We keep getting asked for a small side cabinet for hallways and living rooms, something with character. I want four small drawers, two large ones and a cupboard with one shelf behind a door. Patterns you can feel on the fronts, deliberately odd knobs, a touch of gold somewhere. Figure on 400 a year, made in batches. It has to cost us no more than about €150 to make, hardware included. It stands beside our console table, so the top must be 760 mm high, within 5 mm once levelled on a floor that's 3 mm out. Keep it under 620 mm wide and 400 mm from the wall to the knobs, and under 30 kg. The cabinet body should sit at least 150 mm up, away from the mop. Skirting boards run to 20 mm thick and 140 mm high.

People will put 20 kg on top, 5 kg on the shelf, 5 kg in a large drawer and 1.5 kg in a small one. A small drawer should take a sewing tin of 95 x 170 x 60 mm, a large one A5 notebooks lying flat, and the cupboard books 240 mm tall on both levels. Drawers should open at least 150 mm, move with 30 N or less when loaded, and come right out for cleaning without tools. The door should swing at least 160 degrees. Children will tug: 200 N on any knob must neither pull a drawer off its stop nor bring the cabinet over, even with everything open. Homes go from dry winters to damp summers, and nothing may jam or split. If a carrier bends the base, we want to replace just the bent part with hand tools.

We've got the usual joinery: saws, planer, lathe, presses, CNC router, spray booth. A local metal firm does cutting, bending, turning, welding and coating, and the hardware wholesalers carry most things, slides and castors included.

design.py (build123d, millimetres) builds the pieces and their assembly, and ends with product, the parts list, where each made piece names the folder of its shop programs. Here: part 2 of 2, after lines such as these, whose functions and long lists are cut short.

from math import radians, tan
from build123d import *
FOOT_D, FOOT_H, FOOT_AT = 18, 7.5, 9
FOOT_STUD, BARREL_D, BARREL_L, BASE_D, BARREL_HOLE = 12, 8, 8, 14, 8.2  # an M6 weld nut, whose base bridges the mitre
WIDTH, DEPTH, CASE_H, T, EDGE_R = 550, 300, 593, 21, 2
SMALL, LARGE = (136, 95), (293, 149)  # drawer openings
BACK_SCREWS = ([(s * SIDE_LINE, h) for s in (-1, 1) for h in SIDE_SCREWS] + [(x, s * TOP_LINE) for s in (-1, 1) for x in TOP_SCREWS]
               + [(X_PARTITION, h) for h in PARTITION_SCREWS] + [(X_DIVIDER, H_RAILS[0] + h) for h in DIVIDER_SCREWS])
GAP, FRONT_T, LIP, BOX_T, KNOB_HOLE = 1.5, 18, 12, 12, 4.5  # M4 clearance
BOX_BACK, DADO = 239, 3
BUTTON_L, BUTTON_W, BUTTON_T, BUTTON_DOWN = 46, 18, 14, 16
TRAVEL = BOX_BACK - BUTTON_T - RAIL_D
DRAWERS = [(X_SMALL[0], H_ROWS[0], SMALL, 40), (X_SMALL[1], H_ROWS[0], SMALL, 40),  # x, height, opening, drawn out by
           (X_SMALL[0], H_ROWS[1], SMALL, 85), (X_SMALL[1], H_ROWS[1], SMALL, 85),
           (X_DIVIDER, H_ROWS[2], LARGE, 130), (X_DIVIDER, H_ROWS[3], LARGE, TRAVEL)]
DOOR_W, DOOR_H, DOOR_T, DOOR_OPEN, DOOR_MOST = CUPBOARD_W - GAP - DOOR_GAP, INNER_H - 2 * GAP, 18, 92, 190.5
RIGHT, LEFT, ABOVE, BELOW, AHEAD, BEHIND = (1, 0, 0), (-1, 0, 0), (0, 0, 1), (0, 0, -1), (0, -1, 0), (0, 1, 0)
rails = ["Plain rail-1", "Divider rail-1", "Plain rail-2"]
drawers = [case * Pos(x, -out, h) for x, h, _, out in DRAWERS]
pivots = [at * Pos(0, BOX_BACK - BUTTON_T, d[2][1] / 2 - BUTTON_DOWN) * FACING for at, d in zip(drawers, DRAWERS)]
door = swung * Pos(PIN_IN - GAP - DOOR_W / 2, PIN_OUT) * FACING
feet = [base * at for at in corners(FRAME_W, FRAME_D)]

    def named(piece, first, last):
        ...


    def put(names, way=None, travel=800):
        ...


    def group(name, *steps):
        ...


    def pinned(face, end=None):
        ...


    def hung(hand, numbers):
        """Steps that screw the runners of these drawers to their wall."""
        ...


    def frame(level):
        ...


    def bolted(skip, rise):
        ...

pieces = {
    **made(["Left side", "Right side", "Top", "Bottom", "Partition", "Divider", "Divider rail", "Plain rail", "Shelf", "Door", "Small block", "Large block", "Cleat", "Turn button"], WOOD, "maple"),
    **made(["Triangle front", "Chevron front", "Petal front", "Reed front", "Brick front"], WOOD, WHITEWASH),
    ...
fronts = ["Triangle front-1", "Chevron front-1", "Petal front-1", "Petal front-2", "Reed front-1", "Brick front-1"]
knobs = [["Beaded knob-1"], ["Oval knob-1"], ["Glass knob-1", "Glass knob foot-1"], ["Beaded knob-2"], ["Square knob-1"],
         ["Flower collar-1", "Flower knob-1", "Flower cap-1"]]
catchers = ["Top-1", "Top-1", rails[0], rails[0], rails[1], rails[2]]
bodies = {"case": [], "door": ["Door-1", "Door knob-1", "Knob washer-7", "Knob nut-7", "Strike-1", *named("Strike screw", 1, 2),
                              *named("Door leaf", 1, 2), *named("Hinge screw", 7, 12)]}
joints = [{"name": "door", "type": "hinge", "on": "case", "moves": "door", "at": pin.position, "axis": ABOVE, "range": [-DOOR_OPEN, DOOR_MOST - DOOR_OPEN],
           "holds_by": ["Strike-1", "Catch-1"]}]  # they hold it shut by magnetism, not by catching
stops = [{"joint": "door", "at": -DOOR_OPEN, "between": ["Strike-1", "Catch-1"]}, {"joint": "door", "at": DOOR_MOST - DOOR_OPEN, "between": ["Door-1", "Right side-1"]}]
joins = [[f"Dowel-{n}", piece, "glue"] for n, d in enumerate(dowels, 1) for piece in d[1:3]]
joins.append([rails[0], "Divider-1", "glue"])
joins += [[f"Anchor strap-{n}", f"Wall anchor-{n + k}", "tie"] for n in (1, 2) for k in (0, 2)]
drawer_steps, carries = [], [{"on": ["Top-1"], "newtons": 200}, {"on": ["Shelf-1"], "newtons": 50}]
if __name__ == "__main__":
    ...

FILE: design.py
    for k in reversed(range(6)):
        n, out, large = k + 1, DRAWERS[k][3], DRAWERS[k][2] == LARGE
        size, m = ("Large", n - 4) if large else ("Small", n)
        left, right, rear, floor = (f"{size} {piece}-{m}" for piece in ("left side", "right side", "back", "floor"))
        inside, ties, tie_screws = named(f"{size} block", 2 * m - 1, 2 * m), named("Cleat", 2 * n - 1, 2 * n), named("Cleat screw", 4 * n - 3, 4 * n)
        bolt = ["Flower bolt-1"] if n == 6 else []
        name, button, spring, screw = f"drawer {n}", f"Turn button-{n}", f"Wave washer-{n}", f"Button screw-{n}"
        bodies[name] = [fronts[k], left, right, rear, floor, spring, screw, *inside, *ties, *tie_screws, *knobs[k], *bolt, f"Knob washer-{n}", f"Knob nut-{n}"]
        bodies[f"button {n}"] = [button]
        joints += [{"name": name, "type": "slide", "on": "case", "moves": name, "at": drawers[k].position, "axis": AHEAD, "range": [-out, TRAVEL - out]},
                   {"name": f"button {n}", "type": "hinge", "on": name, "moves": f"button {n}", "at": pivots[k].position, "axis": BEHIND, "holds_by": [spring, button]}]
        stops += [{"joint": name, "at": -out, "between": [fronts[k], f"Left runner-{n}"]}, {"joint": name, "at": TRAVEL - out, "between": [button, catchers[k]]}]
        joins += [[wall, piece, "glue"] for wall in (left, right) for piece in (rear, floor)]
        joins += [[block, piece, "glue"] for block, *walls in zip(ties + inside, (left, right, right, left), (fronts[k], fronts[k], rear, rear)) for piece in walls]
        carries.append({"on": [floor], "newtons": 50 if large else 15})
        drawer_steps += [
            group(name, put(fronts[k]), put(knobs[k], AHEAD, 60), *[put(b, AHEAD, 90) for b in bolt], put(f"Knob washer-{n}", BEHIND, 20), put(f"Knob nut-{n}", BEHIND, 20),
                  put(ties, BEHIND), put(tie_screws, BEHIND), put(left, LEFT), put(floor, BEHIND), put(rear, RIGHT), put(right, RIGHT), put(inside, ABOVE)),
            put(f"@{name}", AHEAD),
            {"put": [button], "path": [[0, 0, -BUTTON_T], [0, out - BOX_BACK - 1, 0], [0, 0, CASE_H + 50]]},
            *[{"put": [piece], "path": [[0, out - BOX_BACK - BOX_T, 0], [0, 0, CASE_H + 50]]} for piece in (spring, screw)]]

    for n, at in enumerate(feet, 1):
        bodies[f"foot {n}"] = [f"Foot-{n}"]
        joints.append({"name": f"foot {n}", "type": "screw", "on": "case", "moves": f"foot {n}", "at": (at * Pos(FOOT_AT, FOOT_AT, FOOT_H)).position,
                       "axis": ABOVE, "pitch": 1, "range": [-360 * FOOT_STUD, 0], "comes_out": True})

    for level, first in (("Lower", 1), ("Upper", 9)):
        around = [f"{level} long tube-1", f"{level} end tube-1", f"{level} long tube-2", f"{level} end tube-2"]
        for k in range(4):
            joins += [[around[k], around[k - 1], "weld"], [f"Post-{k + 1}", f"Corner plate-{k + 1 + first // 2}", "weld"],
                      [f"Rivet nut-{first + 2 * k}", around[k], "crimp"], [f"Rivet nut-{first + 2 * k + 1}", around[k - 1], "crimp"]]
            joins += [[f"Foot nut-{k + 1}", around[k - i], "weld"] for i in (0, 1) if level == "Lower"]

    leaf = Plane(door)
    order = [
        group("left side", put("Left side-1"), *hung(-1, (1, 3, 5, 6))),
        group("ladder", put("Divider-1"), *hung(1, (1, 3)), *hung(-1, (2, 4)), put(rails[0], AHEAD), put(pinned(rails[1]), BELOW), put(rails[1], BELOW)),
        group("bottom", put("Bottom-1"), put("Catch-1", ABOVE), put(named("Catch screw", 1, 2), ABOVE)),
        put("Partition-1"), *hung(1, (2, 4, 5, 6)),
        put([d for rail in rails for d in pinned("Partition-1", rail)], LEFT), put("@ladder", LEFT), put(rails[2], LEFT),
        put(pinned("Partition-1", "Shelf-1"), RIGHT), put("Shelf-1", RIGHT),
        put(pinned("Top-1"), ABOVE), put("Top-1", ABOVE), put(pinned("Bottom-1"), BELOW), put("@bottom", BELOW),
        put(pinned("Left side-1"), LEFT), put("@left side", LEFT), put(pinned("Right side-1"), RIGHT), put("Right side-1", RIGHT),
        put("Back-1", BEHIND), put(named("Back screw", 1, len(BACK_SCREWS)), BEHIND),  # squares the case before its glue sets
        put(named("Wall anchor", 1, 2), BEHIND), put(named("Anchor screw", 1, 4), BEHIND),
        group("upper frame", *frame("Upper"), put(named("Rivet nut", 9, 16), BELOW)),
        group("lower frame", *frame("Lower"), put(named("Foot nut", 1, 4), BELOW), put(named("Rivet nut", 1, 8), ABOVE), put(named("Foot", 1, 4), BELOW)),
        *[group(f"leg {n}", put(f"Post-{n}"), put(f"Corner plate-{n}", BELOW), put(f"Corner plate-{n + 4}", ABOVE)) for n in range(1, 5)],
        put("@upper frame", BELOW), put(named("Frame screw", 1, 6), BELOW), *[put(f"@leg {n}", BELOW) for n in range(1, 5)],
        *bolted(8, -30), put("@lower frame", BELOW), *bolted(0, 30),
        group("door", put("Door-1"), put("Door knob-1", leaf.z_dir),
              *[put(names, -leaf.z_dir) for names in ("Knob washer-7", "Knob nut-7", "Strike-1", named("Strike screw", 1, 2))],
              *[put([f"Door leaf-{n}", f"Case leaf-{n}"], leaf.x_dir) for n in (1, 2)], put(named("Hinge screw", 7, 12), leaf.x_dir)),
        put("@door", AHEAD), put(named("Hinge screw", 1, 6), LEFT, 40),
        *drawer_steps,
        *[group(f"wall {n}", put(f"Wall anchor-{n + 2}"), put(named("Wall plug", 2 * n - 1, 2 * n), BEHIND), put(named("Wall screw", 2 * n - 1, 2 * n), AHEAD)) for n in (1, 2)],
        put("@wall 1", BEHIND), put("@wall 2", BEHIND), {"put": named("Anchor strap", 1, 2), "in_place": "threaded"},
    ]

    shut = {f"drawer {n}": -d[3] for n, d in enumerate(DRAWERS, 1)}
    product = {
        "name": "Mango side cabinet with six drawers and a door",
        "yearly": 400,
        "pieces": pieces,
        "bodies": bodies,
        "joins": joins,
        "joints": joints,
        "stops": stops,
        "order": order,
        "carries": carries,
        "spec": {"size": [None, None, 760], "loads": [{"joint": "drawer 6", "newtons": 200}]},  # a hard pull against the stop
        "show": [{"move": {**shut, "door": -DOOR_OPEN}, "seconds": 1.5},
                 {"move": {name: shut[name] + TRAVEL for name in ("drawer 1", "drawer 4", "drawer 5")}, "seconds": 1.5},
                 {"move": {**shut, "door": 20}, "seconds": 1.5},
                 {"move": {name: 0 for name in [*shut, "door"]}, "seconds": 1.5}],
    }
